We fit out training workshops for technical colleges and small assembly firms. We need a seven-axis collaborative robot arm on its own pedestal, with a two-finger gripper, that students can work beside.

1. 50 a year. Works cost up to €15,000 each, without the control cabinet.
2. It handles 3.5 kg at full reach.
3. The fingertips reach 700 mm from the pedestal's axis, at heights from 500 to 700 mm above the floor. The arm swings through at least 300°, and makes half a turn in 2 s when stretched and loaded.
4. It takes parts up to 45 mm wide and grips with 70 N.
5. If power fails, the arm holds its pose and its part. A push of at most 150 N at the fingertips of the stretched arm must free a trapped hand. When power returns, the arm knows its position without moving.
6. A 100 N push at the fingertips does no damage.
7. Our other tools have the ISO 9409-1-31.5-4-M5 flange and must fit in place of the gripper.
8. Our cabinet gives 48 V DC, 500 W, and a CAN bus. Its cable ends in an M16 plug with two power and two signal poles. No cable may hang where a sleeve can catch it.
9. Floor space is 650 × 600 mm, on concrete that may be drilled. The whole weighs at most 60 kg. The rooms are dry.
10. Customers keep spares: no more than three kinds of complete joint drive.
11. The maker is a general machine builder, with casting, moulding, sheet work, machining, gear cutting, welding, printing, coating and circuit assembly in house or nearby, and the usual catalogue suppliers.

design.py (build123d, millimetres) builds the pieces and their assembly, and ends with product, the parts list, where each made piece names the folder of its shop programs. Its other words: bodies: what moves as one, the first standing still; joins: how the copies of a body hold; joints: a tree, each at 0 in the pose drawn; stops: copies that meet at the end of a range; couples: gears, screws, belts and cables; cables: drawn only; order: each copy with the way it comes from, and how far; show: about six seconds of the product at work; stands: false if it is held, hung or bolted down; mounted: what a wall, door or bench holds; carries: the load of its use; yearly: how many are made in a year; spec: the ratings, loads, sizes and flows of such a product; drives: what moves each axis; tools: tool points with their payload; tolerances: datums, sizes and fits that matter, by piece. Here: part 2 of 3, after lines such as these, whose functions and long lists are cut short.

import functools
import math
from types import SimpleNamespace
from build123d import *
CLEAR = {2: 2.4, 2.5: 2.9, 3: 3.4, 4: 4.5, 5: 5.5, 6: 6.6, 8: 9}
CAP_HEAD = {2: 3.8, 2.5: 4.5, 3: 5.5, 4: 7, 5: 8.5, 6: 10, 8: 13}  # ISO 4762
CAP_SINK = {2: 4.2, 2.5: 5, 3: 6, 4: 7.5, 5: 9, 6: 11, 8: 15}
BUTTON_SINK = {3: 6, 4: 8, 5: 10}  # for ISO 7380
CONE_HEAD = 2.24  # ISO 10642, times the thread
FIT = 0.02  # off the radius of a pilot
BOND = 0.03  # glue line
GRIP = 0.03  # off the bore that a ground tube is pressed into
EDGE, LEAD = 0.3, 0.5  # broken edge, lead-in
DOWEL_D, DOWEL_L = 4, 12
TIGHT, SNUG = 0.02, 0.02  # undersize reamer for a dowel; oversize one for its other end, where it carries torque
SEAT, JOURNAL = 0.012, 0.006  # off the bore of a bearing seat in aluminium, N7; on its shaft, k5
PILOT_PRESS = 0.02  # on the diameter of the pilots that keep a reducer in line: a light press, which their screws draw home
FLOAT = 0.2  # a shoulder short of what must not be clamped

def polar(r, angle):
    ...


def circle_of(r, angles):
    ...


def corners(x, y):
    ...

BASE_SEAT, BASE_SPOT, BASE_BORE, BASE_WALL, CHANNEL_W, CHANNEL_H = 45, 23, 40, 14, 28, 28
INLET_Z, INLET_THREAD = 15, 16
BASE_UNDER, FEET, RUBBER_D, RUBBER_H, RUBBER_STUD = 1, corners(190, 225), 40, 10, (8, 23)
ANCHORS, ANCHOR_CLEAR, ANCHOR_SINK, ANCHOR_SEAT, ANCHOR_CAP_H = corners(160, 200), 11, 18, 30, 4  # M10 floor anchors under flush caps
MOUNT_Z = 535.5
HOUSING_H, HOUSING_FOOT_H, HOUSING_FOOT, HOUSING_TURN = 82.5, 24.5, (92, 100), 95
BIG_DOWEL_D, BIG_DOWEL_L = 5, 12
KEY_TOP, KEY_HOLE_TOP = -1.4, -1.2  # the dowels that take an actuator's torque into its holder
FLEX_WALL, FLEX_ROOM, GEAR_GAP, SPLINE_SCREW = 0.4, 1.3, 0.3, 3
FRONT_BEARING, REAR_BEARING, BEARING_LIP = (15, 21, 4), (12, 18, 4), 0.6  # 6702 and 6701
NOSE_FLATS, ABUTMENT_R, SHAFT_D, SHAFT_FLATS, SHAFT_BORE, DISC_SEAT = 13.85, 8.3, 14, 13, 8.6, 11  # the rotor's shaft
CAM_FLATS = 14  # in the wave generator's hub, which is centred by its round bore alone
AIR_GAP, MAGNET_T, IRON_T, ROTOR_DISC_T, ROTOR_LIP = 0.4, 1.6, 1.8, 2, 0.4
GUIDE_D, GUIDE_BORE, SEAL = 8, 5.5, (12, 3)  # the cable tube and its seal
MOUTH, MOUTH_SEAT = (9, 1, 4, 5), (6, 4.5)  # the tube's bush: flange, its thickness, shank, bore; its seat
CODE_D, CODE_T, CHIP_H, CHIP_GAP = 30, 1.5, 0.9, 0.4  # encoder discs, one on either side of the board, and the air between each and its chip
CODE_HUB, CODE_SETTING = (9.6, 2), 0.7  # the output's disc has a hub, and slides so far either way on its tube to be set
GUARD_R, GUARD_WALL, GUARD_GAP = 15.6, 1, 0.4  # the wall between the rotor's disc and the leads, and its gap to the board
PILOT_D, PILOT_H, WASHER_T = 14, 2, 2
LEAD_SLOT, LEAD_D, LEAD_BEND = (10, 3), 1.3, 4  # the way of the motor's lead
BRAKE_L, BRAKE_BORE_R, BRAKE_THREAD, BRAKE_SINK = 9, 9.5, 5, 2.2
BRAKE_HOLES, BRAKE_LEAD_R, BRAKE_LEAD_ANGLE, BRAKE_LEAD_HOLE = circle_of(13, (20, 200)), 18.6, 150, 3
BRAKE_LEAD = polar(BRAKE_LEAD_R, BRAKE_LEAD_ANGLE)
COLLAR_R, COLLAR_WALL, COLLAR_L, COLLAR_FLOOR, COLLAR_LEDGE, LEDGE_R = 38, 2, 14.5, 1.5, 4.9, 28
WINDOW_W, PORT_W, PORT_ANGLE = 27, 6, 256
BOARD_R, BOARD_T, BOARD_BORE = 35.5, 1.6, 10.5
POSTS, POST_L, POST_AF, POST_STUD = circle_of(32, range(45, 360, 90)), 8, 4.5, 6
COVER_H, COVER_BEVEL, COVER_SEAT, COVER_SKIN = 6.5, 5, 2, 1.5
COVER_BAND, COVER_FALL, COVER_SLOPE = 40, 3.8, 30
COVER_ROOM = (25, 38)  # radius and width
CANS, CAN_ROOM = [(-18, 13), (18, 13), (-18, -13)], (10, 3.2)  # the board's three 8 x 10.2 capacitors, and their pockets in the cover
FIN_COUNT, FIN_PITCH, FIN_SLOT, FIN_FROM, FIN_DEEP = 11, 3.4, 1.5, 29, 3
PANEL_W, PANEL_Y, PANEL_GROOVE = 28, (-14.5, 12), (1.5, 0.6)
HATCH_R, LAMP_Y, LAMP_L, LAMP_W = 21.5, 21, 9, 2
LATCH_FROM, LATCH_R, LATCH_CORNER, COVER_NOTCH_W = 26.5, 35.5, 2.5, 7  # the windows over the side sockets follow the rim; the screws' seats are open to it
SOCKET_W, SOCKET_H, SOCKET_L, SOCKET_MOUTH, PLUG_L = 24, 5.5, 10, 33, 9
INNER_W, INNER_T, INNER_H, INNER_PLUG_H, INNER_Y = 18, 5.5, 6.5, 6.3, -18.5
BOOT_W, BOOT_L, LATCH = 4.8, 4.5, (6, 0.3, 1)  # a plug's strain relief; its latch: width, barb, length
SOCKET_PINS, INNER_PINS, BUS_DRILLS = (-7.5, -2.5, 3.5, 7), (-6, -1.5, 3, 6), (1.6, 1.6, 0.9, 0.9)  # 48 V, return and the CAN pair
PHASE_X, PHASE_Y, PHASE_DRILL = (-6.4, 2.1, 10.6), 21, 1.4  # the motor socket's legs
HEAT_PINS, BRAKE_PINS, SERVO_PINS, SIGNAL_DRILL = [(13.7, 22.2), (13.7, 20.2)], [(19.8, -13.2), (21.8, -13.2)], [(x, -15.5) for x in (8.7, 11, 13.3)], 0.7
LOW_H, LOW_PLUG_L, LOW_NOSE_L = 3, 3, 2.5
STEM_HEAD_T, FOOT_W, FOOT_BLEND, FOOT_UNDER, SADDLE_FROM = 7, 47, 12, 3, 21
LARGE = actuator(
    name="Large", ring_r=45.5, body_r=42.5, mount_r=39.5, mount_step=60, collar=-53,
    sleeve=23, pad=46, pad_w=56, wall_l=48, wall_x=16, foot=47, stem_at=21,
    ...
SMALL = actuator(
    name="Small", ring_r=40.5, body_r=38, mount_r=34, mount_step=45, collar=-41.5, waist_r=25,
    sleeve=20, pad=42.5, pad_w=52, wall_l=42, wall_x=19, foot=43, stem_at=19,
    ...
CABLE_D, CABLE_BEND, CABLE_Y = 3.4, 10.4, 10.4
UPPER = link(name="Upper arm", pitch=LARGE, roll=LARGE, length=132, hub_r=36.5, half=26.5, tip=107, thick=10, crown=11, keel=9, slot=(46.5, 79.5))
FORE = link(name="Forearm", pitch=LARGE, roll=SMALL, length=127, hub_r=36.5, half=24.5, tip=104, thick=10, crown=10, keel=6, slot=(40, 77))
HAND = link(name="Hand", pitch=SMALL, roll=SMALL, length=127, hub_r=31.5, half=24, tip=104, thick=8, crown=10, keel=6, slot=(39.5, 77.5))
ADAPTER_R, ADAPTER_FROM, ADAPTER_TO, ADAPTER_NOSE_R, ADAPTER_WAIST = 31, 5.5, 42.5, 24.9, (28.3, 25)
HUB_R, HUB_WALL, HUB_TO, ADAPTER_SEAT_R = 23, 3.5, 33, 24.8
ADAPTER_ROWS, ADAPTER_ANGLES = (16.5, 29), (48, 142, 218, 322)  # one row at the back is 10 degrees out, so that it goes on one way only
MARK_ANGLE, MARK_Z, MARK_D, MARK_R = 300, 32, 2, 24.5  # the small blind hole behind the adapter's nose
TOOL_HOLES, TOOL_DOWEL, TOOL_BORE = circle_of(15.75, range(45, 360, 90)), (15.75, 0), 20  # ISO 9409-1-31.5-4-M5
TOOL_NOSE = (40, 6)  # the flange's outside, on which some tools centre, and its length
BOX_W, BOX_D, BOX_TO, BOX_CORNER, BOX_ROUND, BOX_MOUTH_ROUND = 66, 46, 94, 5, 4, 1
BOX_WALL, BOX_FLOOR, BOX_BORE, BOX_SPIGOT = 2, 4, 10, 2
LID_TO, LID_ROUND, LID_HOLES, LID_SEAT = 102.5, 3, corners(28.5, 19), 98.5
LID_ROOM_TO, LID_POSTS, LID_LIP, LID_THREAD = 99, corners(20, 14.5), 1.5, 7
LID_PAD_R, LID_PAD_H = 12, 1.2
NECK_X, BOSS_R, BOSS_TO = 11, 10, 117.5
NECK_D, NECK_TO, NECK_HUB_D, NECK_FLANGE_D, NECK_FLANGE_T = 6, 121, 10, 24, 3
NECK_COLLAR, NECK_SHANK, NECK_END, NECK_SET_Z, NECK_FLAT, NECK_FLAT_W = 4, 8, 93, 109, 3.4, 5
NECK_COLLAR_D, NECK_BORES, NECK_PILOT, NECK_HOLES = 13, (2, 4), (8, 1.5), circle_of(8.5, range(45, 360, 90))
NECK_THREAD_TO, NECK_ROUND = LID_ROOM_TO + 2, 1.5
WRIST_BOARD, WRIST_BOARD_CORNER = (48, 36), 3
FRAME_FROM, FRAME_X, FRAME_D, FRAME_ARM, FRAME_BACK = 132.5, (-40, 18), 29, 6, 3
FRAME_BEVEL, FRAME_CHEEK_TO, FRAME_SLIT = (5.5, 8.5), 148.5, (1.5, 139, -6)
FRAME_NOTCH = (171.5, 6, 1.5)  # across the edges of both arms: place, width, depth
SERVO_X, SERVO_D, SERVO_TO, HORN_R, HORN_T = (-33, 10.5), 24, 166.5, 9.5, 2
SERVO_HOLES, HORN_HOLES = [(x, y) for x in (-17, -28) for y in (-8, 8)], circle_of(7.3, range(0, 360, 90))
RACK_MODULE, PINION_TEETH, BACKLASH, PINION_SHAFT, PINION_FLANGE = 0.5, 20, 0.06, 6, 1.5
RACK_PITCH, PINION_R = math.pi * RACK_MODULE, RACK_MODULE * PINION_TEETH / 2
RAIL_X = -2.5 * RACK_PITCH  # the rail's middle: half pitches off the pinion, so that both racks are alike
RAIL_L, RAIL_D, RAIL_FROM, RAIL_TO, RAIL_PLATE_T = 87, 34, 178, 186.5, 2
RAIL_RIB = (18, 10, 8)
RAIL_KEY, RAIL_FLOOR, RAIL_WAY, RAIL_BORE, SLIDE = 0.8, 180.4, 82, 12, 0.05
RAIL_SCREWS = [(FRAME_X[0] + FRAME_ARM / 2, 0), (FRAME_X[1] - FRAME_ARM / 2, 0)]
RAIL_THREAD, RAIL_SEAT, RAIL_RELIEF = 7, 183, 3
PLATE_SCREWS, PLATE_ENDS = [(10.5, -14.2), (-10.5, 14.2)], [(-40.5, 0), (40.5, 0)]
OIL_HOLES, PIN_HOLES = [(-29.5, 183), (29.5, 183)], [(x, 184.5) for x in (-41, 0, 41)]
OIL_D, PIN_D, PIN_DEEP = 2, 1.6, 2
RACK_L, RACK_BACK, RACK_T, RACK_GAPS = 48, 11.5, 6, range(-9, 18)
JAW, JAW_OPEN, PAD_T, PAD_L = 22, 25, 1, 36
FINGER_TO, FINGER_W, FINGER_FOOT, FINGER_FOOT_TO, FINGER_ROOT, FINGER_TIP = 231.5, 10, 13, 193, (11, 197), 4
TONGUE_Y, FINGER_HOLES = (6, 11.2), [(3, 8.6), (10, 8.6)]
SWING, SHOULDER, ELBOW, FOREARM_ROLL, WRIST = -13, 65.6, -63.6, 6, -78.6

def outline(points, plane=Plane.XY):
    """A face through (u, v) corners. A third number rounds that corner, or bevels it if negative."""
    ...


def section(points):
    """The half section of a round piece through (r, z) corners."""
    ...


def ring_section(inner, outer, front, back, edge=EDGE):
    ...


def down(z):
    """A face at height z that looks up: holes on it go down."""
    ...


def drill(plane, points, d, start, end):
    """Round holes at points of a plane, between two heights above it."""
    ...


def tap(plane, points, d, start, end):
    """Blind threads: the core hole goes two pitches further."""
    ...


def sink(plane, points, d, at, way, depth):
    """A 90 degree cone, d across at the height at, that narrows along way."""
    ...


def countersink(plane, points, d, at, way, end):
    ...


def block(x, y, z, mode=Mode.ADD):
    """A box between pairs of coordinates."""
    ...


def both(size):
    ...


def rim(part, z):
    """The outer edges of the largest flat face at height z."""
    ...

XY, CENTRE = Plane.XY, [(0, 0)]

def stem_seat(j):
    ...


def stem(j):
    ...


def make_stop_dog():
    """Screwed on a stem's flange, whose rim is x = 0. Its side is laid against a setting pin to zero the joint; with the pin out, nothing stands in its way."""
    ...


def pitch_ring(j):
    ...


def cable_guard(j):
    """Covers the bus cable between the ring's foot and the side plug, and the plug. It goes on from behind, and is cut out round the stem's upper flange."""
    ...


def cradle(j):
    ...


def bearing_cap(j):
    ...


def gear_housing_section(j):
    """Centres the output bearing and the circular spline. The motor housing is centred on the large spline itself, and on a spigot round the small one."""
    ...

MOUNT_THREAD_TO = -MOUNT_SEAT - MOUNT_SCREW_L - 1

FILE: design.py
def gear_housing(j):
    with BuildPart() as housing:
        revolve(gear_housing_section(j), Axis.Z)
        drill(XY, j.spline_holes, CLEAR[SPLINE_SCREW], 0, j.spline_front)
        drill(XY, j.spline_holes, CAP_SINK[SPLINE_SCREW], 0, j.spline_seat)
        if j is LARGE:
            tap(XY, j.mount_holes, 3, j.cap_back, MOUNT_THREAD_TO)
            tap(XY, j.case_holes, 2, j.cap_back, j.case_thread_to)
            drill(XY, j.keys, DOWEL_D - TIGHT, j.cap_back, KEY_TOP - DOWEL_L - 0.5)
            drill(XY, j.keys, DOWEL_D - 0.2, j.cap_back, KEY_TOP - DOWEL_L - 1)
        else:
            drill(XY, j.mount_holes, 3, j.cap_back, j.joint)
            drill(XY, j.case_holes, CLEAR[2], j.cap_back, j.joint)
            drill(XY, j.keys, DOWEL_D - TIGHT, j.cap_back, j.joint)
    return housing.part


def make_large_gear_housing():
    return gear_housing(LARGE)


def make_small_gear_housing():
    return gear_housing(SMALL)


def motor_housing_section(j):
    """Can round the stator, which is bonded in it and cooled by it; waist round the brake; collar round the board."""
    seat, inner, can, stator, coils = (REAR_BEARING[1] - SEAT) / 2, COLLAR_R - COLLAR_WALL, j.can_r - (j.spline_press / 2 if j is LARGE else 0), j.stator_r + BOND, j.coil_out + 0.4
    plate, guard = j.plate_r - PILOT_PRESS / 2, j.ledge + GUARD_GAP
    return section([(can, j.joint, -EDGE), (j.belt_r, j.joint), (j.belt_r, j.taper[0]), (j.taper[1], j.wall_back), (j.waist_r, j.wall_back, 1), (j.waist_r, j.collar, 1),
                    (COLLAR_R, j.collar, 1.5), (COLLAR_R, j.collar_end, -EDGE), (inner, j.collar_end, -EDGE), (inner, j.ledge), (LEDGE_R, j.ledge), (LEDGE_R, guard),
                    (GUARD_R, guard), (GUARD_R, j.floor), (seat - 0.7, j.floor), (seat - 0.7, j.bulkhead - REAR_BEARING[2]), (seat, j.bulkhead - REAR_BEARING[2]), (seat, j.bulkhead, -EDGE),
                    (j.waist_in, j.bulkhead), (j.waist_in, j.wall_front, -LEAD), (coils, j.wall_front), (coils, j.stack_back), (stator, j.stack_back), (stator, j.plate_back, -0.2),
                    (plate, j.plate_back), (plate, j.spline_back, -0.2), (can, j.spline_back)])


def lead_slot(j):
    with BuildSketch(down(j.floor)) as slot:
        with Locations((0, -j.lead_r)):
            SlotOverall(*LEAD_SLOT)
    return slot.sketch


def lead_channel(j):
    """The leads and their slack lie in this ring under the board, walled off from the rotor's disc. The ledge is left only under the posts."""
    with BuildSketch(down(j.ledge)) as room:
        Circle(COLLAR_R - COLLAR_WALL - 0.5)
        with PolarLocations(math.hypot(*POSTS[0]) + 4, len(POSTS), 45):
            RectangleRounded(18, 8, 2, mode=Mode.SUBTRACT)
        fillet(room.vertices().filter_by(lambda v: math.hypot(v.X, v.Y) > COLLAR_R - COLLAR_WALL - 0.6 and abs(abs(v.X) - abs(v.Y)) < 8), 3.2)
        Circle(LEDGE_R)
        Circle(GUARD_R + GUARD_WALL, mode=Mode.SUBTRACT)
    return room.sketch


def spline_thread_to(j):
    return j.spline_seat - j.spline_screw_l - 1


def motor_housing(j):
    with BuildPart() as housing:
        revolve(motor_housing_section(j), Axis.Z)
        block(both(2 * COLLAR_R), both(WINDOW_W), (j.board_back, j.collar_end), Mode.SUBTRACT)
        with Locations(Rot(0, 0, PORT_ANGLE)):
            block((LEDGE_R, COLLAR_R), both(PORT_W), (j.board_back - 2, j.collar_end), Mode.SUBTRACT)
        extrude(lead_channel(j), j.floor - j.ledge, mode=Mode.SUBTRACT)
        drill(XY, POSTS, 2.5, j.ledge, j.collar)
        if j is LARGE:
            tap(XY, j.spline_holes, SPLINE_SCREW, j.spline_back, spline_thread_to(j))
        else:
            tap(XY, j.case_holes, 2, j.joint, j.case_thread_to)
        drill(XY, BRAKE_HOLES, CLEAR[2], j.bulkhead, j.floor)
        drill(XY, BRAKE_HOLES, CAP_SINK[2], j.floor + BRAKE_SINK, j.floor)
        drill(XY, [BRAKE_LEAD], BRAKE_LEAD_HOLE, j.bulkhead, j.floor)
        extrude(lead_slot(j), j.bulkhead - j.floor, mode=Mode.SUBTRACT)
    return housing.part


def make_large_motor_housing():
    return motor_housing(LARGE)


def make_small_motor_housing():
    return motor_housing(SMALL)


def bearing_plate_section(j):
    """Holds the front rotor bearing, and shuts the greased gear room off from motor and brake."""
    seat, hub = (FRONT_BEARING[1] - SEAT) / 2, FRONT_BEARING[1] / 2 + 2
    return section([(seat - 0.8, j.spline_back), (j.plate_r, j.spline_back), (j.plate_r, j.plate_back, -0.2), (hub, j.plate_back, 1), (hub, j.bearing_back, -EDGE),
                    (seat, j.bearing_back, -EDGE), (seat, j.bearing_front), (seat - 0.8, j.bearing_front)])


def bearing_plate(j):
    with BuildPart() as plate:
        revolve(bearing_plate_section(j), Axis.Z)
    return plate.part


def make_large_bearing_plate():
    return bearing_plate(LARGE)


def make_small_bearing_plate():
    return bearing_plate(SMALL)


def output_hub_section(j):
    """Flexspline behind, output bearing round it, link in front. The washer bears on the bearing's inner ring, not on the hub."""
    top, seat, spigot, bore = j.face + PILOT_H, j.race_in + JOURNAL / 2, j.flex_boss[0] / 2 - FIT, (GUIDE_D - GRIP) / 2
    return section([(bore, top, -EDGE), (PILOT_D / 2 - FIT, top, -EDGE), (PILOT_D / 2 - FIT, j.hub_front), (seat, j.hub_front, -EDGE), (seat, j.race_back),
                    (j.race_in + 1.6, j.race_back), (j.race_in + 1.6, j.flex_face), (spigot, j.flex_face), (spigot, j.flex_seat, -EDGE), (bore, j.flex_seat, -EDGE)])


def output_hub(j):
    with BuildPart() as hub:
        revolve(output_hub_section(j), Axis.Z)
        drill(XY, j.out_holes, j.out_screw[0], j.hub_front, j.flex_face)
        drill(XY, j.flex_holes, j.flex_screw[0], j.hub_front, j.flex_face)
        drill(XY, j.washer_holes, 2, j.hub_front, j.flex_face)
        drill(XY, j.out_dowels, DOWEL_D - TIGHT, j.hub_front, j.flex_face)
    return hub.part


def make_large_output_hub():
    return output_hub(LARGE)


def make_small_output_hub():
    return output_hub(SMALL)


def rotor_section(j):
    front, journal, seat, rim_r = (FRONT_BEARING[0] + JOURNAL) / 2, (REAR_BEARING[0] + JOURNAL) / 2, j.rotor_end + CODE_T, j.iron_r + IRON_T - EDGE
    return section([(SEAL[0] / 2, j.nose, -EDGE), (front, j.nose, -EDGE), (front, j.bearing_back), (ABUTMENT_R, j.bearing_back), (ABUTMENT_R, j.disc_front),
                    (j.iron_r - BOND, j.disc_front, -EDGE), (j.iron_r - BOND, j.stack_back), (rim_r, j.stack_back), (rim_r, j.disc_back), (SHAFT_D / 2, j.disc_back, 0.3),
                    (SHAFT_D / 2, j.bulkhead + FLOAT, -EDGE), (journal, j.bulkhead + FLOAT), (journal, seat, -0.2), (DISC_SEAT / 2 - BOND, seat), (DISC_SEAT / 2 - BOND, j.rotor_end, -0.2),
                    (SHAFT_BORE / 2, j.rotor_end), (SHAFT_BORE / 2, j.nose - SEAL[1]), (SEAL[0] / 2, j.nose - SEAL[1])])


def rotor(j):
    with BuildPart() as part:
        revolve(rotor_section(j), Axis.Z)
        for side in (-1, 1):  # flats that drive the brake disc and the wave generator
            block((side * SHAFT_FLATS / 2, side * SHAFT_D), both(SHAFT_D), (j.bulkhead + BRAKE_L, j.bulkhead), Mode.SUBTRACT)
            block((side * NOSE_FLATS / 2, side * SHAFT_D), both(SHAFT_D), (j.nose, j.spline_back), Mode.SUBTRACT)
    return part.part


def make_large_rotor():
    return rotor(LARGE)


def make_small_rotor():
    return rotor(SMALL)


def output_washer(j):
    with BuildPart() as washer:
        with BuildSketch():
            Circle(j.washer_r)
        extrude(amount=WASHER_T)
        drill(XY, CENTRE, PILOT_D + 0.4, 0, WASHER_T)
        drill(XY, j.out_holes, CLEAR[j.out_screw[0]], 0, WASHER_T)
        drill(XY, j.out_dowels, CLEAR[DOWEL_D], 0, WASHER_T)
        countersink(XY, j.washer_holes, 2, WASHER_T, -1, 0)
    return washer.part


def make_large_washer():
    return output_washer(LARGE)


def make_small_washer():
    return output_washer(SMALL)


def cable_tube(j):
    """Ground all along: it is pressed into the output hub until it is flush, runs in the rotor's seal, and carries the output's encoder disc."""
    top = j.face + PILOT_H
    with BuildPart() as tube:
        revolve(section([(GUIDE_BORE / 2, top), (GUIDE_D / 2, top, -EDGE), (GUIDE_D / 2, j.tube_end, -EDGE), (GUIDE_BORE / 2, j.tube_end)]), Axis.Z)
        for end, way in ((top, -1), (j.tube_end, 1)):
            drill(XY, CENTRE, MOUTH_SEAT[0], end, end + way * MOUTH_SEAT[1])
    return tube.part


def make_large_cable_tube():
    return cable_tube(LARGE)


def make_small_cable_tube():
    return cable_tube(SMALL)


FINS = [(x, math.sqrt(FIN_FROM ** 2 - x ** 2)) for x in (FIN_PITCH * (n - FIN_COUNT // 2) for n in range(FIN_COUNT))]
COVER_LIP_R = COLLAR_R - COLLAR_WALL - 1.2
CAN_POCKETS = [(-x, y) for x, y in CANS]


def cover_room():
    with BuildSketch() as room:
        Circle(COVER_ROOM[0])
        Rectangle(COVER_ROOM[1], 2 * COLLAR_R, mode=Mode.INTERSECT)
        fillet(room.vertices().filter_by(lambda v: abs(v.Y) > 1), 5)
    return room.sketch


def cover_windows():
    """Over the inner plug, the lamp and the two side sockets."""
    with BuildSketch(down(-COVER_H)) as windows:
        Circle(HATCH_R)
        with Locations((0, PANEL_Y[0] + HATCH_R)):
            Rectangle(2 * HATCH_R, 2 * HATCH_R, mode=Mode.SUBTRACT)
        fillet(windows.vertices().filter_by(lambda v: abs(v.X) > 1), 1.1)
        with Locations((0, LAMP_Y)):
            SlotOverall(LAMP_L, LAMP_W)
        with BuildSketch() as latches:
            Circle(LATCH_R)
            Rectangle(2 * COLLAR_R, WINDOW_W, mode=Mode.INTERSECT)
            Rectangle(2 * LATCH_FROM, 2 * COLLAR_R, mode=Mode.SUBTRACT)
            fillet(latches.vertices().filter_by(lambda v: abs(v.Y) > 1), LATCH_CORNER)
    return windows.sketch


def cover_notches():
    with BuildSketch(down(-COVER_H)) as notches:
        for x, y in POSTS:
            SlotCenterPoint((1.2 * x, 1.2 * y), (x, y), COVER_NOTCH_W)
    return notches.sketch


def make_rear_cover():
    """z = 0 on the collar; its back looks to -z."""
    run = COVER_FALL / math.tan(math.radians(COVER_SLOPE))
    with BuildPart() as cover:
        revolve(section([(0, 0), (COVER_LIP_R, 0), (COVER_LIP_R, 1), (COLLAR_R - COLLAR_WALL - 0.05, 1), (COLLAR_R - COLLAR_WALL - 0.05, 0), (COLLAR_R, 0),
                         (COLLAR_R, -COVER_H, -COVER_BEVEL), (0, -COVER_H)]), Axis.Z)
        block(both(2 * COLLAR_R), both(WINDOW_W + 2), (0, 1), Mode.SUBTRACT)  # the lip stops at the collar's windows
        for side in (-1, 1):
            extrude(outline([(side * COVER_BAND / 2, -COVER_H), (side * (COVER_BAND / 2 + run), COVER_FALL - COVER_H), (side * COLLAR_R, COVER_FALL - COVER_H),
                             (side * COLLAR_R, -COVER_H)], Plane.XZ), COLLAR_R, both=True, mode=Mode.SUBTRACT)
        extrude(cover_room(), COVER_SKIN - COVER_H, mode=Mode.SUBTRACT)
        drill(XY, CAN_POCKETS, CAN_ROOM[0], 0, -CAN_ROOM[1])
        with BuildSketch(down(-COVER_H)):  # slots between the fins
            with Locations(*[(x, side * (y + 6)) for x, y in FINS for side in (-1, 1)]):
                SlotCenterToCenter(12, FIN_SLOT, rotation=90)
        extrude(amount=FIN_DEEP, mode=Mode.SUBTRACT)
        with BuildSketch(down(-COVER_H)):  # the panel's edges
            with Locations((-PANEL_W / 2, sum(PANEL_Y) / 2), (PANEL_W / 2, sum(PANEL_Y) / 2)):
                SlotCenterToCenter(PANEL_Y[1] - PANEL_Y[0], PANEL_GROOVE[0], rotation=90)
        extrude(amount=PANEL_GROOVE[1], mode=Mode.SUBTRACT)
        extrude(cover_windows(), COVER_H, mode=Mode.SUBTRACT)
        drill(XY, POSTS, CLEAR[2.5], 0, -COVER_H)
        extrude(cover_notches(), COVER_H - COVER_SEAT, mode=Mode.SUBTRACT)
    return cover.part


def socket_legs(side):
    """Places and drills on the drive board; side 0 is the inner socket."""
    places = [(side * (SOCKET_MOUTH - SOCKET_L + 2), side * y) for y in SOCKET_PINS] if side else [(x, INNER_Y) for x in INNER_PINS]
    return list(zip(places, BUS_DRILLS))


def make_drive_board():
    """Its parts stand on top, which looks to the actuator's back. Its lamp shows through the rear cover; that of J1 is hidden in its housing."""
    with BuildPart() as board:
        with BuildSketch():
            Circle(BOARD_R)
            Circle(BOARD_BORE / 2, mode=Mode.SUBTRACT)
        extrude(amount=BOARD_T)
        drill(XY, POSTS, 2.7, 0, BOARD_T)
        drill(XY, [(x, PHASE_Y) for x in PHASE_X], PHASE_DRILL, 0, BOARD_T)
        drill(XY, HEAT_PINS + BRAKE_PINS, SIGNAL_DRILL, 0, BOARD_T)
        for place, d in socket_legs(-1) + socket_legs(0) + socket_legs(1):
            drill(XY, [place], d, 0, BOARD_T)
    return board.part


# ---------------------------------------------------------------- wrist and gripper
def tool_hub_section():
    j, floor = SMALL, SMALL.face + SMALL.hub_floor
    return section([(PILOT_D / 2, j.face, -EDGE), (j.boss_r + 0.4, j.face), (j.boss_r + 0.4, 0.6), (ADAPTER_R, 0.6, -EDGE), (ADAPTER_R, ADAPTER_FROM, -LEAD),
                    (HUB_R - FIT, ADAPTER_FROM), (HUB_R - FIT, HUB_TO, -LEAD), (HUB_R - HUB_WALL + 0.3, HUB_TO, -EDGE), (HUB_R - HUB_WALL + 0.3, floor), (PILOT_D / 2, floor, -EDGE)])


RADIALS = [Plane((0, 0, 0), (0, 0, 1), (*polar(1, a), 0)) for a in ADAPTER_ANGLES]
ROWS, MARK = [(z, 0) for z in ADAPTER_ROWS], Plane((0, 0, MARK_Z), (0, 0, 1), (*polar(1, MARK_ANGLE), 0))


def make_tool_hub():
    j = SMALL
    with BuildPart() as hub:
        revolve(tool_hub_section(), Axis.Z)
        drill(XY, j.out_holes, CLEAR[3], j.face, j.face + j.hub_floor)
        drill(XY, j.out_dowels, DOWEL_D + SNUG, j.face, j.face + j.hub_floor)
        for plane in RADIALS:
            drill(plane, ROWS, 3, HUB_R / 2, HUB_R)
    return hub.part


def adapter_section():
    nose, shoulder = TOOL_NOSE[0] / 2, ADAPTER_TO - TOOL_NOSE[1]
    with BuildSketch(Plane.XZ) as sketch:
        with BuildLine():
            ThreePointArc((ADAPTER_R, ADAPTER_FROM), ADAPTER_WAIST, (ADAPTER_NOSE_R, shoulder))
            Polyline((ADAPTER_NOSE_R, shoulder), (nose, shoulder), (nose, ADAPTER_TO - LEAD), (nose - LEAD, ADAPTER_TO), (TOOL_BORE / 2 + LEAD, ADAPTER_TO), (TOOL_BORE / 2, ADAPTER_TO - LEAD), (TOOL_BORE / 2, HUB_TO + 1), (HUB_R, HUB_TO + 1),
                     (HUB_R, ADAPTER_FROM + LEAD), (HUB_R + LEAD, ADAPTER_FROM), (ADAPTER_R, ADAPTER_FROM))
        make_face()
        fillet(sketch.vertices().sort_by_distance((ADAPTER_NOSE_R, shoulder, 0))[0], 1)
    return sketch.sketch

def make_adapter():
    with BuildPart() as adapter:
        revolve(adapter_section(), Axis.Z)
        drill(XY, TOOL_HOLES, 5, HUB_TO, ADAPTER_TO)
        drill(XY, [TOOL_DOWEL], BIG_DOWEL_D, HUB_TO, ADAPTER_TO)  # H7, for the pin that each tool brings
        for plane in RADIALS:
            drill(plane, ROWS, CLEAR[3], HUB_R / 2, ADAPTER_R)
            drill(plane, ROWS, BUTTON_SINK[3], ADAPTER_SEAT_R, ADAPTER_R)
        drill(MARK, CENTRE, MARK_D, MARK_R, ADAPTER_R)
    return adapter.part


def box_room(z, less=0):
    """The inside of the box, with the corners left for the lid's screws."""
    x, y = BOX_W / 2 - BOX_WALL - less, BOX_D / 2 - BOX_WALL - less
    return outline([(u * a, v * b, r) for u, v in corners(1, 1)
                    for a, b, r in [(x, y - 8.5, 5.2 - less), (x - 8.5, y, 5.2 - less)][::u * v]], down(z))


def make_wrist_box():
    with BuildPart() as box:
        with BuildSketch(down(ADAPTER_TO)):
            RectangleRounded(BOX_W, BOX_D, BOX_CORNER)
        extrude(amount=BOX_TO - ADAPTER_TO)
        fillet(rim(box, ADAPTER_TO), BOX_ROUND)
        fillet(rim(box, BOX_TO), BOX_MOUTH_ROUND)
        with Locations((0, 0, ADAPTER_TO - BOX_SPIGOT / 2)):
            Cylinder(TOOL_BORE / 2 - FIT, BOX_SPIGOT)
        chamfer(rim(box, ADAPTER_TO - BOX_SPIGOT), LEAD)
        extrude(box_room(BOX_TO), ADAPTER_TO + BOX_FLOOR - BOX_TO, dir=(0, 0, 1), mode=Mode.SUBTRACT)
        drill(XY, CENTRE, BOX_BORE, 0, BOX_TO)
        drill(XY, TOOL_HOLES, CLEAR[5], 0, BOX_TO)
        drill(XY, [TOOL_DOWEL], BIG_DOWEL_D - TIGHT, 0, BOX_TO)
        tap(XY, LID_HOLES, 2.5, BOX_TO, BOX_TO - LID_THREAD)
    return box.part


def make_wrist_lid():
    with BuildPart() as lid:
        with BuildSketch(down(BOX_TO)):
            RectangleRounded(BOX_W, BOX_D, BOX_CORNER)
        extrude(amount=LID_TO - BOX_TO)
        fillet(rim(lid, LID_TO), LID_ROUND)
        chamfer(rim(lid, BOX_TO), LEAD)
        with BuildSketch(down(LID_TO)):
            SlotCenterPoint((NECK_X / 2 - 3, 0), (NECK_X, 0), 2 * LID_PAD_R)
        extrude(amount=LID_PAD_H)
        with BuildSketch(down(LID_TO)):
            with Locations((NECK_X, 0)):
                Circle(BOSS_R)
        extrude(amount=BOSS_TO - LID_TO)
        extrude(box_room(BOX_TO, 0.1), -LID_LIP, dir=(0, 0, 1))  # lip that locates it
        with BuildSketch(down(BOX_TO - LID_LIP)) as room:
            RectangleRounded(BOX_W - 10, 20, 4.5)
            RectangleRounded(30, BOX_D - 10, 4.5)
        extrude(amount=LID_ROOM_TO - BOX_TO + LID_LIP, mode=Mode.SUBTRACT)
        drill(XY, [(NECK_X, 0)], NECK_SHANK, BOX_TO, BOSS_TO)
        drill(XY, [(NECK_X, 0)], NECK_COLLAR_D, BOSS_TO - NECK_COLLAR, BOSS_TO)
        drill(Plane.XZ, [(NECK_X, NECK_SET_Z)], 3, 0, -BOSS_R - 1)
        drill(XY, LID_HOLES, CLEAR[2.5], BOX_TO, LID_TO)
        drill(XY, LID_HOLES, CAP_SINK[2.5], LID_SEAT, LID_TO)
        tap(XY, LID_POSTS, 2.5, BOX_TO - LID_LIP, BOX_TO - LID_LIP + POST_STUD + 1)
    return lid.part


def make_wrist_board():
    with BuildPart() as board:
        with BuildSketch():
            RectangleRounded(*WRIST_BOARD, WRIST_BOARD_CORNER)
        extrude(amount=BOARD_T)
        drill(XY, LID_POSTS, 2.7, 0, BOARD_T)
        drill(XY, SERVO_PINS, SIGNAL_DRILL, 0, BOARD_T)
        for x, d in zip(INNER_PINS, BUS_DRILLS):
            drill(XY, [(x, 0)], d, 0, BOARD_T)
    return board.part


def gripper_stem_section(stock=0):
    """stock: what shank and pilot keep for grinding."""
    collar, flange, small, big = BOSS_TO - NECK_COLLAR, FRAME_FROM - NECK_FLANGE_T, NECK_BORES[0] / 2, NECK_BORES[1] / 2
    top, shank, seat, hub = FRAME_FROM + NECK_PILOT[1], NECK_SHANK / 2 - FIT, NECK_COLLAR_D / 2 - 0.1, NECK_HUB_D / 2
    pilot, step = NECK_PILOT[0] / 2 - FIT + stock, [(shank, NECK_THREAD_TO + 0.5), (shank + stock, NECK_THREAD_TO + 1.5)] if stock else []
    return section([(big, NECK_END), (shank, NECK_END, -0.8), *step, (shank + stock, collar), (seat, collar, -EDGE), (seat, BOSS_TO), (NECK_D / 2, BOSS_TO, NECK_ROUND), (NECK_D / 2, NECK_TO, NECK_ROUND),
                    (hub, NECK_TO), (hub, flange, 1), (NECK_FLANGE_D / 2, flange, -LEAD), (NECK_FLANGE_D / 2, FRAME_FROM), (pilot, FRAME_FROM),
                    (pilot, top, -EDGE - stock), (small, top), (small, collar - 1), (big, collar - 1)])


def make_gripper_stem():
    with BuildPart() as part:
        revolve(gripper_stem_section(), Axis.Z)
        block(both(NECK_SHANK), (NECK_FLAT, NECK_SHANK), [NECK_SET_Z + z for z in both(NECK_FLAT_W)], Mode.SUBTRACT)  # for the set screw
        drill(XY, NECK_HOLES, 2.5, FRAME_FROM - NECK_FLANGE_T, FRAME_FROM)
    return part.part


SERVO_FROM = FRAME_FROM + FRAME_BACK


def servo_seat():
    with BuildSketch(down(SERVO_FROM)) as seat:
        with Locations((sum(SERVO_X) / 2, 0)):
            RectangleRounded(SERVO_X[1] - SERVO_X[0] + 0.2, SERVO_D + 0.2, 4.2)
    return seat.sketch


def make_gripper_frame():
    (low, high), (across, along), top = FRAME_X, FRAME_BEVEL, RAIL_FROM + RAIL_KEY
    width, knee, toe = FRAME_SLIT
    with BuildPart() as frame:
        extrude(outline([(low + across, FRAME_FROM), (high - across, FRAME_FROM), (high, FRAME_FROM + along), (high, top), (high - FRAME_ARM, top), (high - FRAME_ARM, FRAME_CHEEK_TO),
                         (low + FRAME_ARM, FRAME_CHEEK_TO), (low + FRAME_ARM, top), (low, top), (low, FRAME_FROM + along)], Plane.XZ), FRAME_D / 2, both=True)
        extrude(servo_seat(), FRAME_CHEEK_TO - SERVO_FROM, mode=Mode.SUBTRACT)
        with Locations(*[((low + high) / 2, y, FRAME_NOTCH[0]) for y in both(FRAME_D)]):
            Box(high - low, 2 * FRAME_NOTCH[2], FRAME_NOTCH[1], mode=Mode.SUBTRACT)
        with BuildSketch(Plane.XZ):  # the slit in the near cheek
            with Locations((0, (knee + FRAME_CHEEK_TO) / 2)):
                SlotCenterToCenter(FRAME_CHEEK_TO - knee, width, rotation=90)
            with Locations((toe / 2, knee)):
                SlotCenterToCenter(-toe, width)
        extrude(amount=FRAME_D, mode=Mode.SUBTRACT)
        drill(XY, CENTRE, NECK_PILOT[0], FRAME_FROM, SERVO_FROM)
        sink(XY, CENTRE, NECK_PILOT[0] + 2 * LEAD, FRAME_FROM, 1, 2 * LEAD)
        countersink(XY, NECK_HOLES, 2.5, SERVO_FROM, -1, FRAME_FROM)
        countersink(XY, SERVO_HOLES, 2.5, FRAME_FROM, 1, SERVO_FROM)
        tap(XY, RAIL_SCREWS, 3, top, top - RAIL_THREAD)
    return frame.part


def on_rail(points):
    return [(x + RAIL_X, y) for x, y in points]


def slideways():
    """One for each rack, on either side of the pinion."""
    tips = PINION_R - RACK_MODULE - SLIDE
    with BuildSketch(down(RAIL_FLOOR)) as ways:
        with Locations(*[(RAIL_X, side * (tips + RACK_BACK + SLIDE) / 2) for side in (-1, 1)]):
            RectangleRounded(RAIL_WAY, RACK_BACK + SLIDE - tips, 2)
    return ways.sketch


def arm_seats():
    """Pockets that take the ends of the frame's arms, and so set the racks to the pinion both ways. Their corners are relieved."""
    with BuildSketch(down(RAIL_FROM)) as seats:
        with Locations(*RAIL_SCREWS):
            Rectangle(FRAME_ARM + 2 * SLIDE, FRAME_D + 2 * SLIDE)
            with Locations(*corners(FRAME_ARM / 2, FRAME_D / 2)):
                Circle(RAIL_RELIEF / 2)
    return seats.sketch


def make_rail():
    """x = 0 on the pinion."""
    with BuildPart() as rail:
        block([RAIL_X + x for x in both(RAIL_L)], both(RAIL_D), (RAIL_FROM, RAIL_TO))
        extrude(arm_seats(), RAIL_KEY, mode=Mode.SUBTRACT)
        start = FRAME_X[0] + FRAME_ARM + SLIDE
        block((start, start + RAIL_RIB[0]), both(RAIL_RIB[1]), (RAIL_FROM - RAIL_RIB[2], RAIL_FROM))
        extrude(slideways(), RAIL_TO - RAIL_FLOOR, mode=Mode.SUBTRACT)
        drill(XY, CENTRE, RAIL_BORE, RAIL_FROM, RAIL_TO)
        drill(XY, RAIL_SCREWS, CLEAR[3], RAIL_FROM, RAIL_TO)
        drill(XY, RAIL_SCREWS, CAP_SINK[3], RAIL_SEAT, RAIL_TO)
        drill(XY, on_rail(PLATE_SCREWS), 2.5, RAIL_FROM, RAIL_TO)
        drill(XY, on_rail(PLATE_ENDS), 2, RAIL_FROM, RAIL_TO)
        drill(Plane.XZ, on_rail(OIL_HOLES), OIL_D, RACK_BACK - 1, RAIL_D)
        drill(Plane.XZ, on_rail(PIN_HOLES), PIN_D, RAIL_D / 2 - PIN_DEEP, RAIL_D)
    return rail.part


PLATE_SLOT = (PAD_T - 0.5, JAW_OPEN + PAD_T + FINGER_FOOT)  # its outer end stops the finger


def make_rail_plate():
    with BuildPart() as plate:
        block(both(RAIL_L), both(RAIL_D), (0, RAIL_PLATE_T))
        for side in (-1, 1):
            block([side * x for x in PLATE_SLOT], (side * (TONGUE_Y[0] - 0.25), side * (TONGUE_Y[1] + 0.25)), (0, RAIL_PLATE_T), Mode.SUBTRACT)
        drill(XY, PLATE_SCREWS, CLEAR[2.5], 0, RAIL_PLATE_T)
        countersink(XY, PLATE_ENDS, 2, RAIL_PLATE_T, -1, 0)
    return plate.part


def pinion_teeth(z):
    """Involute teeth, 20 degrees, one of them on +x."""
    base, tip, root = PINION_R * math.cos(math.radians(20)), PINION_R + RACK_MODULE, PINION_R - 1.25 * RACK_MODULE
    involute = lambda r: math.degrees(math.tan(a := math.acos(base / r)) - a)
    half = lambda r: math.degrees((RACK_PITCH - BACKLASH) / 2 / PINION_R / 2) + involute(PINION_R) - involute(max(r, base))
    step = 360 / PINION_TEETH
    with BuildSketch(down(z)) as teeth:
        with BuildLine():
            for n in range(PINION_TEETH):
                for side in (-1, 1):
                    flank = [polar(r, n * step + side * half(r)) for r in (root, base, PINION_R, tip)]
                    Line(*flank[:2])
                    ThreePointArc(*flank[1:])
                Line(polar(tip, n * step - half(tip)), polar(tip, n * step + half(tip)))
                Line(polar(root, n * step + half(root)), polar(root, (n + 1) * step - half(root)))
        make_face()
    return teeth.sketch


HORN_TO, TEETH_Z = SERVO_TO + HORN_T, (RAIL_FLOOR + 0.3, RAIL_TO - 0.3)


def pinion_section():
    tip, flange = PINION_R + RACK_MODULE, HORN_TO + PINION_FLANGE
    return section([(0, HORN_TO - 1.5), (2.5 - FIT, HORN_TO - 1.5, -EDGE), (2.5 - FIT, HORN_TO), (HORN_R, HORN_TO), (HORN_R, flange), (PINION_SHAFT / 2, flange, 0.8),
                    (PINION_SHAFT / 2, TEETH_Z[0], 0.8), (tip, TEETH_Z[0]), (tip, TEETH_Z[1]), (0, TEETH_Z[1])])


def make_pinion():
    with BuildPart() as pinion:
        revolve(pinion_section(), Axis.Z)
        drill(XY, CENTRE, 2 * HORN_R, *TEETH_Z)
        extrude(pinion_teeth(TEETH_Z[0]), TEETH_Z[1] - TEETH_Z[0], dir=(0, 0, 1))
        drill(XY, HORN_HOLES, CLEAR[2], HORN_TO, HORN_TO + PINION_FLANGE)
    return pinion.part


# A rack and its finger share their frame: x = 0 on the finger's inner face, y = 0 on the rail's middle.
FINGER_X = RAIL_X + JAW + PAD_T
RACK_GAP_X = [n * RACK_PITCH - FINGER_X for n in RACK_GAPS]
RACK_FROM = RAIL_FLOOR + SLIDE


def make_rack():
    tips, root, lean = PINION_R - RACK_MODULE, PINION_R + 1.25 * RACK_MODULE, math.tan(math.radians(20))
    half = lambda y: (RACK_PITCH + BACKLASH) / 4 - (y - PINION_R) * lean
    with BuildPart() as rack:
        block((FINGER_FOOT - RACK_L, FINGER_FOOT), (tips, RACK_BACK), (RACK_FROM, RACK_FROM + RACK_T))
        with BuildSketch(down(RACK_FROM)):
            with Locations(*[(x, 0) for x in RACK_GAP_X]):
                Polygon((-half(tips), tips), (half(tips), tips), (half(root), root), (-half(root), root), align=None)
        extrude(amount=RACK_T, mode=Mode.SUBTRACT)
        drill(XY, FINGER_HOLES, 2.5, RACK_FROM, RACK_FROM + RACK_T)
    return rack.part


def make_finger():
    sole, (root, root_to) = RAIL_TO + RAIL_PLATE_T + 0.1, FINGER_ROOT
    with BuildPart() as finger:
        extrude(outline([(0, sole), (root, sole), (root, root_to), (FINGER_TIP, FINGER_TO, 2), (0, FINGER_TO, 0.5)], Plane.XZ), FINGER_W / 2, both=True)
        block((0, FINGER_FOOT), (-FINGER_W / 2, TONGUE_Y[1]), (sole, FINGER_FOOT_TO))
        block((0, FINGER_FOOT), TONGUE_Y, (RACK_FROM + RACK_T, sole))  # tongue through the rail plate
        drill(XY, FINGER_HOLES, CLEAR[2.5], RACK_FROM, FINGER_FOOT_TO)
    return finger.part


def make_finger_pad():
    with BuildPart() as pad:
        with BuildSketch():
            RectangleRounded(PAD_L, FINGER_W - 1, 1.5)
        extrude(amount=PAD_T)
    return pad.part


# ---------------------------------------------------------------- bought parts
def hex_socket(across, top, depth):
    with BuildSketch(down(top - depth)) as socket:
        RegularPolygon(across / 2, 6, major_radius=False)
    return socket.sketch


@functools.cache
def make_screw(standard, d, length):
    """ISO 4762 cap head, ISO 7380 button head, ISO 10642 countersunk head or ISO 4026 set screw."""
    r, dome = d / 2, 0.95 * d
    head = {4762: [(r, 0), (CAP_HEAD[d] / 2, 0), (CAP_HEAD[d] / 2, d, -0.1 * d), (0, d)],
            7380: [(r, 0), (dome, 0), (dome, 0.1 * d), (0.72 * d, 0.4 * d), (0.38 * d, 0.55 * d), (0, 0.55 * d)],
            10642: [(r, r - CONE_HEAD * r), (CONE_HEAD * r, 0), (0, 0)],
            4026: [(r, 0), (0, 0)]}[standard]
    key, depth = {4762: (0.78, 0.55), 7380: (0.62, 0.35), 10642: (0.62, 0.4), 4026: (0.5, 0.65)}[standard]
    with BuildPart() as screw:
        revolve(section([(0, -length), (r, -length, -0.12 * d), *head]), Axis.Z)
        extrude(hex_socket(key * d, head[-1][1], depth * d), depth * d, mode=Mode.SUBTRACT)
    return screw.part


@functools.cache
def make_dowel(d, length):
    with BuildPart() as dowel:
        revolve(section([(0, 0), (d / 2, 0, -0.1 * d), (d / 2, length, -0.1 * d), (0, length)]), Axis.Z)
    return dowel.part


def make_thin_nut():
    with BuildPart() as nut:
        extrude(hex_socket(13, 4, 4), 4)
        drill(XY, CENTRE, NECK_SHANK, 0, 4)
    return nut.part


@functools.cache
def make_standoff():
    with BuildPart() as post:
        extrude(hex_socket(POST_AF, POST_L, POST_L), POST_L)
        revolve(section([(0, 0), (1.25, 0), (1.25, -POST_STUD, -0.25), (0, -POST_STUD)]), Axis.Z)
        drill(XY, CENTRE, 2.5, POST_L, 2)
    return post.part


@functools.cache
def make_race(sizes, outer):
    """One ring of a sealed bearing, its front face on z = 0. The outer one holds the rolling elements and seals."""
    inner_r, outer_r, width = sizes[0] / 2, sizes[1] / 2, sizes[2]
    split, groove, seal = inner_r + 0.42 * (outer_r - inner_r), 0.17 * (outer_r - inner_r), inner_r + 0.64 * (outer_r - inner_r)
    track = lambda r: [(r, groove - width / 2), (r - groove, -width / 2), (r, -groove - width / 2)]
    gap = split + 0.05
    points = ([(outer_r, 0, -EDGE), (seal, 0), (seal, -0.2), (gap, -0.2), *track(gap), (gap, 0.2 - width), (seal, 0.2 - width), (seal, -width), (outer_r, -width, -EDGE)] if outer
              else [(inner_r, 0, -EDGE), (split, 0), *track(split), (split, -width), (inner_r, -width, -EDGE)])
    with BuildPart() as race:
        revolve(section(points), Axis.Z)
    return race.part


def make_stator(j):
    """Laminated stack, 18 slots, with its coils' ends."""
    front, back = j.stack_front + j.winding, j.stack_back - j.winding
    with BuildPart() as stator:
        revolve(section([(j.gap_r, j.stack_front), (j.coil_in, j.stack_front), (j.coil_in, front, -0.6), (j.coil_out, front, -0.6), (j.coil_out, j.stack_front), (j.stator_r, j.stack_front),
                         (j.stator_r, j.stack_back, -EDGE), (j.coil_out, j.stack_back), (j.coil_out, back, -0.6), (j.coil_in, back, -0.6), (j.coil_in, j.stack_back), (j.gap_r, j.stack_back)]), Axis.Z)
        with BuildSketch(down(back)):
            with PolarLocations((j.gap_r - 1 + j.coil_out) / 2, 18):
                Rectangle(j.coil_out - j.gap_r, 1)
        extrude(amount=front - back, mode=Mode.SUBTRACT)
    return stator.part


def make_magnet_ring(j):
    """Steel ring with 20 magnets."""
    outer = j.gap_r - AIR_GAP
    with BuildPart() as ring:
        revolve(ring_section(j.iron_r, outer, j.stack_front, j.stack_back, 0.1), Axis.Z)
        with BuildSketch(down(j.stack_back)):
            with PolarLocations(outer, 20):
                Rectangle(2 * MAGNET_T, 0.8)
        extrude(amount=j.stack, mode=Mode.SUBTRACT)
    return ring.part


def make_circular_spline(j):
    """Drawn to its pitch circle"""
    with BuildPart() as spline:
        revolve(ring_section(j.flex_r + 0.05, j.spline_r, j.spline_front, j.spline_back), Axis.Z)
        drill(XY, circle_of(*j.spline_circle), CLEAR[SPLINE_SCREW] if j is LARGE else SPLINE_SCREW, j.spline_front, j.spline_back)
    return spline.part


def make_flexspline(j):
    """A thin cup with a boss; drawn round, and to its pitch circle"""
    bore, boss, end, floor = j.flex_boss[0] / 2, j.flex_boss[1] / 2, j.spline_back + GEAR_GAP, j.flex_seat + FLEX_WALL
    with BuildPart() as cup:
        revolve(section([(bore, j.flex_face, -EDGE), (boss, j.flex_face), (boss, floor), (j.flex_r, floor, 1), (j.flex_r, end), (j.flex_r - FLEX_WALL, end),
                         (j.flex_r - FLEX_WALL, j.flex_seat, 1 - FLEX_WALL), (bore, j.flex_seat)]), Axis.Z)
        drill(XY, j.flex_holes, CLEAR[j.flex_screw[0]], j.flex_face, j.flex_seat)
    return cup.part


def make_wave_generator(j):
    """The cam with its thin ball bearing; its hub is a light press on the rotor's nose, and bears on the front rotor bearing."""
    outer, back, bore = j.flex_r - FLEX_WALL - 0.05, j.spline_back + GEAR_GAP, FRONT_BEARING[0] + JOURNAL - PILOT_PRESS
    with BuildPart() as cam:
        revolve(section([(0, j.nose), (outer, j.nose, -EDGE), (outer, back, -EDGE), (ABUTMENT_R, back), (ABUTMENT_R, j.bearing_front), (0, j.bearing_front)]), Axis.Z)
        with BuildSketch(down(j.nose)):
            Circle(bore / 2)
            Rectangle(CAM_FLATS + 2 * FIT, 2 * SHAFT_D, mode=Mode.INTERSECT)
        extrude(amount=j.bearing_front - j.nose, mode=Mode.SUBTRACT)
        drill(XY, CENTRE, bore, back, j.bearing_front)
    return cam.part


def make_brake_body(j):
    """Coil, springs, armature and end plate."""
    top, r = j.bulkhead + BRAKE_L, BRAKE_BORE_R
    with BuildPart() as brake:
        revolve(section([(r, top), (j.brake_r, top, -LEAD), (j.brake_r, j.bulkhead, -LEAD), (r, j.bulkhead), (r, top - 3.2), (j.brake_r - 3, top - 3.2), (j.brake_r - 3, top - 1.5), (r, top - 1.5)]), Axis.Z)
        drill(XY, BRAKE_HOLES, 2, j.bulkhead, j.bulkhead + BRAKE_THREAD)
    return brake.part


def make_brake_disc(j):
    top, r = j.bulkhead + BRAKE_L, BRAKE_BORE_R - 0.1
    with BuildPart() as disc:
        revolve(section([(0, top - 1), (r, top - 1), (r, top - 1.6), (j.brake_r - 3.3, top - 1.6), (j.brake_r - 3.3, top - 3.1), (r, top - 3.1), (r, top - 6), (0, top - 6)]), Axis.Z)
        with BuildSketch(down(top)):
            Circle(SHAFT_D / 2 + 0.03)
            Rectangle(SHAFT_FLATS + 0.06, 2 * SHAFT_D, mode=Mode.INTERSECT)
        extrude(amount=-BRAKE_L, mode=Mode.SUBTRACT)
    return disc.part


def make_rotor_magnet():
    with BuildPart() as disc:
        revolve(ring_section(DISC_SEAT / 2, CODE_D / 2, 0, -CODE_T, 0.1), Axis.Z)
    return disc.part


def make_output_magnet():
    """z = 0 on its tracks; its hub reaches into the board's bore."""
    bore, hub, top = GUIDE_D / 2 + BOND, CODE_HUB[0] / 2, CODE_HUB[1]
    with BuildPart() as disc:
        revolve(section([(bore, top, -0.2), (hub, top), (hub, 0), (CODE_D / 2, 0, -0.1), (CODE_D / 2, -CODE_T, -0.1), (bore, -CODE_T)]), Axis.Z)
    return disc.part


def make_shaft_seal():
    lip, outer, width = GUIDE_D / 2, SEAL[0] / 2 + 0.02, SEAL[1]
    with BuildPart() as seal:
        revolve(section([(outer, 0), (outer, -width, -EDGE), (lip + 0.4, -width), (lip, -1), (lip, -0.5), (lip + 0.6, -0.5), (lip + 0.9, 0.8 - width), (outer - 0.7, 0.8 - width), (outer - 0.7, 0)]), Axis.Z)
    return seal.part


def make_tube_bush():
    """Keeps the harness off the end of the cable tube."""
    flange, thick, length, bore = MOUTH
    with BuildPart() as bush:
        revolve(section([(bore / 2, thick, 0.8), (flange / 2, thick, -EDGE), (flange / 2, 0), (MOUTH_SEAT[0] / 2 + 0.02, 0), (MOUTH_SEAT[0] / 2 + 0.02, -length, -0.2), (bore / 2, -length)]), Axis.Z)
    return bush.part


def make_anchor_cap():
    r = ANCHOR_SINK / 2 + 0.15
    with BuildPart() as cap:
        revolve(section([(0, 0), (r, 0), (r, -ANCHOR_CAP_H, -LEAD), (r - 1.2, -ANCHOR_CAP_H), (r - 1.2, -1.2), (0, -1.2)]), Axis.Z)
    return cap.part


def keyed(width, height):
    """A connector's nose, with one corner cut as its key."""
    return [(-width / 2, -height / 2), (width / 2, -height / 2), (width / 2, height / 2, -height / 3), (-width / 2, height / 2)]


SIDE_NOSE = Plane((SOCKET_MOUTH, 0, SOCKET_H / 2), (0, 1, 0), (1, 0, 0))
NOSE_L = 5


def latch(nose, height, length, mode):
    """The barb on a plug's nose, or the recess that it snaps into. nose: the socket's mouth, looking out."""
    width, barb, long = LATCH
    with Locations(nose.location):
        block(both(width if height > 2 else width / 3), (-height / 2 - barb, -height / 2), (0.5 - length, 0.5 + long - length), mode)


def make_side_socket():
    with BuildPart() as socket:
        block((SOCKET_MOUTH - SOCKET_L, SOCKET_MOUTH), both(SOCKET_W), (0, SOCKET_H))
        extrude(outline(keyed(SOCKET_W - 2, SOCKET_H - 1.8), SIDE_NOSE), NOSE_L, dir=(-1, 0, 0), mode=Mode.SUBTRACT)
        latch(SIDE_NOSE, SOCKET_H - 1.8, NOSE_L, Mode.SUBTRACT)
        with BuildSketch(SIDE_NOSE.offset(-NOSE_L)):
            with Locations(*[(y, 0) for y in SOCKET_PINS]):
                Circle(0.9)
        extrude(amount=NOSE_L - 1)
    return socket.part


def make_side_plug():
    with BuildPart() as plug:
        block((SOCKET_MOUTH, SOCKET_MOUTH + PLUG_L), both(SOCKET_W), (0.25, SOCKET_H))
        extrude(outline(keyed(SOCKET_W - 2, SOCKET_H - 1.8), SIDE_NOSE), NOSE_L, dir=(-1, 0, 0))
        latch(SIDE_NOSE, SOCKET_H - 1.8, NOSE_L, Mode.ADD)
        add(make_side_socket(), mode=Mode.SUBTRACT)
    return plug.part


def make_inner_socket():
    with BuildPart() as socket:
        block(both(INNER_W), both(INNER_T), (0, INNER_H))
        extrude(outline(keyed(INNER_W - 2, INNER_T - 1.8), down(INNER_H)), NOSE_L, dir=(0, 0, -1), mode=Mode.SUBTRACT)
        latch(down(INNER_H), INNER_T - 1.8, NOSE_L, Mode.SUBTRACT)
    return socket.part


def make_inner_plug():
    """Its boot grips the harness's sleeve, and lies under the rear cover's panel."""
    with BuildPart() as plug:
        block(both(INNER_W), both(INNER_T), (INNER_H, INNER_H + INNER_PLUG_H))
        block(both(BOOT_W), (INNER_T / 2, INNER_T / 2 + BOOT_L), [CABLE_BEND + z for z in both(BOOT_W)])
        extrude(outline(keyed(INNER_W - 2, INNER_T - 1.8), down(INNER_H)), NOSE_L, dir=(0, 0, -1))
        latch(down(INNER_H), INNER_T - 1.8, NOSE_L, Mode.ADD)
    return plug.part


def low_mouth(place):
    """The mouth of a low socket, looking out, and the width of its plug."""
    (x0, x1), y, way = place
    width = x1 - x0
    return Plane((x0 + width / 2, y[way > 0], -LOW_H / 2), (way, 0, 0), (0, way, 0)), width


def make_low_socket(place):
    mouth, width = low_mouth(place)
    with BuildPart() as socket:
        block(*place[:2], (-LOW_H, 0))
        extrude(outline(keyed(width - 1.2, LOW_H - 1.2), mouth), LOW_NOSE_L, dir=-mouth.z_dir, mode=Mode.SUBTRACT)
        latch(mouth, LOW_H - 1.2, LOW_NOSE_L, Mode.SUBTRACT)
    return socket.part


def make_low_plug(place):
    mouth, width = low_mouth(place)
    with BuildPart() as plug:
        with Locations(mouth.location):
            block(both(width), both(LOW_H - 0.4), (0, LOW_PLUG_L))
        extrude(outline(keyed(width - 1.2, LOW_H - 1.2), mouth), LOW_NOSE_L, dir=-mouth.z_dir)
        latch(mouth, LOW_H - 1.2, LOW_NOSE_L, Mode.ADD)
    return plug.part


def make_rubber_foot():
    r, top = RUBBER_STUD[0] / 2, RUBBER_H + RUBBER_STUD[1]
    with BuildPart() as foot:
        revolve(section([(0, 0), (RUBBER_D / 2, 0, 1), (RUBBER_D / 2, RUBBER_H), (r, RUBBER_H), (r, top, -1), (0, top)]), Axis.Z)
    return foot.part


def make_inlet():
    with BuildPart() as inlet:
        revolve(section([(0, -BASE_WALL), (INLET_THREAD / 2, -BASE_WALL, -1), (INLET_THREAD / 2, 0), (10.5, 0), (10.5, 2.5, -LEAD), (8.5, 2.5), (8.5, 11), (7, 11), (7, 3), (0, 3)]), Axis.Z)
        with Locations(*[(*p, 6) for p in circle_of(3.8, (20, 160, 240, 300))]):
            Cylinder(0.9, 6)
    return inlet.part


def make_bush():
    top, under, r = ADAPTER_TO + BOX_FLOOR, ADAPTER_TO - BOX_SPIGOT, BOX_BORE / 2
    with BuildPart() as bush:
        revolve(section([(r - 2, top + 1, 0.8), (r + 1.5, top + 1, 0.5), (r + 1.5, top), (r, top), (r, under), (r + 0.7, under), (r - 0.5, under - 2),
                         (r - 2, under - 2, 0.8)]), Axis.Z)
    return bush.part


def make_servo_case():
    middle, length = sum(SERVO_X) / 2, SERVO_X[1] - SERVO_X[0]
    with BuildPart() as case:
        with BuildSketch(down(SERVO_FROM)):
            with Locations((middle, 0)):
                RectangleRounded(length, SERVO_D, 4.2)
        extrude(amount=SERVO_TO - SERVO_FROM)
        chamfer(rim(case, SERVO_FROM) + rim(case, SERVO_TO), LEAD)
        with BuildSketch(down(SERVO_TO - 8)):  # the seam of its gear case
            with Locations((middle, 0)):
                Rectangle(length + 2, SERVO_D + 2)
                RectangleRounded(length - 0.6, SERVO_D - 0.6, 3.9, mode=Mode.SUBTRACT)
        extrude(amount=0.4, mode=Mode.SUBTRACT)
        drill(XY, CENTRE, 2 * HORN_R + 0.1, SERVO_TO - 1.6, SERVO_TO)
        drill(XY, CENTRE, 8.1, SERVO_TO - 8, SERVO_TO)
        drill(XY, SERVO_HOLES, 2.5, SERVO_FROM, SERVO_FROM + 6)
    return case.part


def make_servo_horn():
    with BuildPart() as horn:
        revolve(section([(0, SERVO_TO - 7.9), (4, SERVO_TO - 7.9), (4, SERVO_TO - 1.5), (HORN_R, SERVO_TO - 1.5), (HORN_R, HORN_TO), (2.5, HORN_TO, -EDGE), (2.5, HORN_TO - 2), (0, HORN_TO - 2)]), Axis.Z)
        drill(XY, HORN_HOLES, 2, SERVO_TO - 1.5, HORN_TO)
    return horn.part


# ---------------------------------------------------------------- where things stand
def facing(x, z, origin=(0, 0, 0)):
    return Plane(origin, x, z).location


def axis(number, size, fixed, output, on, moves):
    """An actuator: where its case and its output stand, and the links that they belong to."""
    return SimpleNamespace(n=number, j=size, fixed=fixed, output=output, on=on, moves=moves)


def limb(k, below, side, angle):
    """A pitch joint on the stem over 'below', its plate on that side of y, and the roll joint that the plate carries."""
    centre = below * Pos(0, 0, k.pitch.stem_l + k.pitch.foot)
    bent, out = centre * Rot(0, angle, 0), (0, side, 0)
    return SimpleNamespace(k=k, ring=centre * facing((0, 0, -1), out, (0, side * k.pitch.stem_at, 0)), output=bent * facing((0, 0, 1), out, (0, side * k.pitch.stem_at, 0)),
                           plate=bent * facing((0, 0, 1), out, (0, side * k.roll.pad, 0)), cradle=bent * facing(out, (0, 0, 1), (0, 0, k.length)),
                           end=bent * Pos(0, 0, k.length), stem=below * Rot(0, 0, 90 * side))


TOP = Pos(0, 0, MOUNT_Z + HOUSING_H)

HOUSING = TOP * Rot(0, 0, HOUSING_TURN)
UPPER_ARM = limb(UPPER, TOP * Rot(0, 0, SWING), -1, SHOULDER)
FOREARM = limb(FORE, UPPER_ARM.end, 1, ELBOW)
HAND_LINK = limb(HAND, FOREARM.end * Rot(0, 0, FOREARM_ROLL), -1, WRIST)
LIMBS = [UPPER_ARM, FOREARM, HAND_LINK]
TOOL = HAND_LINK.end
GRIPPER = TOOL * Pos(NECK_X, 0, 0)
JAWS = [GRIPPER * Pos(RAIL_X, 0, 0) * Rot(0, 0, turn) * Pos(JAW + PAD_T, 0, 0) for turn in (0, 180)]
AXES = [axis(1, LARGE, HOUSING, UPPER_ARM.stem, "pedestal", "shoulder"),
        axis(2, LARGE, UPPER_ARM.ring, UPPER_ARM.output, "shoulder", "upper arm"),
        axis(3, LARGE, UPPER_ARM.cradle, FOREARM.stem, "upper arm", "elbow"),
        axis(4, LARGE, FOREARM.ring, FOREARM.output, "elbow", "forearm"),
        axis(5, SMALL, FOREARM.cradle, HAND_LINK.stem, "forearm", "wrist"),
        axis(6, SMALL, HAND_LINK.ring, HAND_LINK.output, "wrist", "hand"),
        axis(7, SMALL, HAND_LINK.cradle, TOOL, "hand", "tool")]
BIG, LITTLE, DOGGED = AXES[:4], AXES[4:], [AXES[0], AXES[4]]

FLIP = Rot(180, 0, 0)
WRIST_BOARD_AT = TOOL * Pos(0, 0, BOX_TO - LID_LIP - POST_L) * FLIP
RAIL_PLATE_AT = GRIPPER * Pos(RAIL_X, 0, RAIL_TO)


def spots(frame, points, z, flipped=False):
    """Places for screws and pins at points of a frame; flipped, their heads look to -z."""
    return [frame * Pos(*p, z) * (FLIP if flipped else Location()) for p in points]


def board_of(a):
    return a.fixed * Pos(0, 0, a.j.ledge) * Rot(0, 180, 0)


def dog_of(a):
    return a.output * Rot(0, 0, a.j.dog_angle) * Pos(a.j.flange_r, 0, a.j.flange_top)


def out_seat(a):
    return stem_seat(a.j) if a.n in (1, 3, 5) else a.j.face + a.j.hub_floor


def foot_screws(limb):
    j = limb.k.pitch
    return spots(limb.stem, j.foot_holes, j.stem_l + FOOT_UNDER)


if __name__ == "__main__":
    for j in (LARGE, SMALL):
        j.parts = SimpleNamespace(
            stem=stem(j), ring=pitch_ring(j), guard=cable_guard(j), cradle=cradle(j), cap=bearing_cap(j), gear_housing=gear_housing(j), motor_housing=motor_housing(j), rotor=rotor(j),
            plate=bearing_plate(j), hub=output_hub(j), washer=output_washer(j), tube=cable_tube(j), stator=make_stator(j), magnets=make_magnet_ring(j),
            spline=make_circular_spline(j), flexspline=make_flexspline(j), cam=make_wave_generator(j), brake=make_brake_body(j), disc=make_brake_disc(j))
    large, small = LARGE.parts, SMALL.parts
    rear_cover, drive_board, stop_dog, rack, finger, finger_pad = make_rear_cover(), make_drive_board(), make_stop_dog(), make_rack(), make_finger(), make_finger_pad()
    side_socket, side_plug, inner_socket, inner_plug = make_side_socket(), make_side_plug(), make_inner_socket(), make_inner_plug()
